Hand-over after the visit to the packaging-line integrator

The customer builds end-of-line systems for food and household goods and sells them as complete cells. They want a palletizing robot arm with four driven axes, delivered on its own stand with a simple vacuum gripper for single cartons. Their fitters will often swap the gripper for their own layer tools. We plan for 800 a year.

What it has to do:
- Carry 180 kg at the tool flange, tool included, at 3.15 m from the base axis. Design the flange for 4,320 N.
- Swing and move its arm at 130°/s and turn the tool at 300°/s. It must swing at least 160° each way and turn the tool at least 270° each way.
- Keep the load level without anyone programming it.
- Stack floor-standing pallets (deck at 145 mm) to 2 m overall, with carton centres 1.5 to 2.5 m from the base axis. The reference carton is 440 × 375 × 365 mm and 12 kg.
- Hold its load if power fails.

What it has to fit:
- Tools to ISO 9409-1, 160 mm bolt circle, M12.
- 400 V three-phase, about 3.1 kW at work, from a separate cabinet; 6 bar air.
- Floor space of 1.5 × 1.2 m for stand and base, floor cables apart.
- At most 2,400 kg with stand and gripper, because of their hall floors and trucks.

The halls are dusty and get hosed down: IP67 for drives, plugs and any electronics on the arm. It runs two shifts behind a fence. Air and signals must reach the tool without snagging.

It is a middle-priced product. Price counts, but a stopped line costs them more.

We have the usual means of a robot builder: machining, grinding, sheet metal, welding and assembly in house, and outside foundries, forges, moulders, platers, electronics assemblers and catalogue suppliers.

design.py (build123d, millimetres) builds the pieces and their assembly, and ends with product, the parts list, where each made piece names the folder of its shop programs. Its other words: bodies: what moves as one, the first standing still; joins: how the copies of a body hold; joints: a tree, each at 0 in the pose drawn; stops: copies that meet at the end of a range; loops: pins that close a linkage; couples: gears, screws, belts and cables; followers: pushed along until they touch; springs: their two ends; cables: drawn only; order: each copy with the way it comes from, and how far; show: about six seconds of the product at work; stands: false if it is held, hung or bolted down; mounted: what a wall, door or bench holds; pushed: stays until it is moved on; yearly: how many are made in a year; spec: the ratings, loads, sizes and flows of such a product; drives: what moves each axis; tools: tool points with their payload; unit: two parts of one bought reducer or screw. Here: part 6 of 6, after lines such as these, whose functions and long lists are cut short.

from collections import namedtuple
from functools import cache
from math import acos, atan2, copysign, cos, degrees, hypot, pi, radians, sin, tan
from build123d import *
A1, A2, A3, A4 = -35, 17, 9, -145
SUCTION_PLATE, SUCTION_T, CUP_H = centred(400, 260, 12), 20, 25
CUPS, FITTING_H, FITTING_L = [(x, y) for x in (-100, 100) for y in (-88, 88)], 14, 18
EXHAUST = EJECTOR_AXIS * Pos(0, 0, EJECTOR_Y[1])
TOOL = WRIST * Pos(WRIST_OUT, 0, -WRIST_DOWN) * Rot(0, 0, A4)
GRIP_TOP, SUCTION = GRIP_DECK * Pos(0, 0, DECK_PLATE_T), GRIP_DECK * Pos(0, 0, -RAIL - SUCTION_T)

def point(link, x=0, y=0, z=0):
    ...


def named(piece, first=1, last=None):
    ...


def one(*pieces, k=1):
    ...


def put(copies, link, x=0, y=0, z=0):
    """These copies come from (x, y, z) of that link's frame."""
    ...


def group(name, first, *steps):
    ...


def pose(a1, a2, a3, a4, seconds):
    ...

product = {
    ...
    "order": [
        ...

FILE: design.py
        group("post", "Gripper adapter-1", put("Tool dowel-1", TOOL, z=30), put("@distributor", TOOL, z=-90), put(named("Distributor screw", 1, 2), TOOL, z=-70),
              put("Gripper post-1", TOOL, z=-20), put(named("Post screw", 1, 4), TOOL, z=50)),
        put("@post", TOOL, z=-80), put(named("Tool screw", 1, 6), TOOL, z=-50),
        group("gripper deck", "Gripper deck-1", put(named("Gripper rail", 1, 2), TOOL, z=-20), put(named("Rail screw", 1, 4), TOOL, z=50),
              put(one("Valve manifold", "Valve terminal"), TOOL, z=20), put(one("Vacuum switch", "Switch display"), TOOL, z=20), put(named("Valve screw", 1, 4), TOOL, z=-60)),
        put("@gripper deck", TOOL, z=-180), put(named("Post screw", 5, 8), TOOL, z=-60),
        group("suction plate", "Suction plate-1", put(named("Push-in fitting", 1, 4), TOOL, z=20), put(one("Ejector", "Vacuum filter"), TOOL, z=30), put("Ejector silencer-1", SUCTION * EXHAUST, z=20),
              put(named("Ejector screw", 1, 2), TOOL, z=-40), put(named("Suction cup", 1, 4), TOOL, z=-20)),
        put("@suction plate", TOOL, z=-40), put(named("Suction plate screw", 1, 4), TOOL, z=-70), put("Carton-1", TOOL, z=-30),
    ],
    "show": [pose(A1, 38, 48, A4, 1), pose(A1, 10, 0, A4, 0.9), pose(150, 10, 0, -180, 1.7), pose(150, 60, 78, -60, 1.2), pose(150, -10, -5, -180, 1), pose(A1, A2, A3, A4, 1.7)],
    "stands": False,
    "mounted": named("Pedestal foot", 1, 4),
    "spec": {"grams": 2330000, "volts": 400, "watts": 3100, "ip": 67, "mates": [["Tool disc-1", "PCD 160"]],
             "loads": [{"on": "Tool disc-1", "newtons": 4320, "way": [0, 0, -1], "at": point(TOOL)}],  # 180 kg at 24 m/s2
             # IP67 holds for drives, plugs and the boards' bay, while the base drains downward; the 0.6 bar are below the room's pressure
             "flows": [{"of": "air", "bar": 0.6, "in": point(SUCTION, *CUPS[0], -8), "out": point(SUCTION, *CUPS[0], SUCTION_T + 4), "bore": 5}]},
}
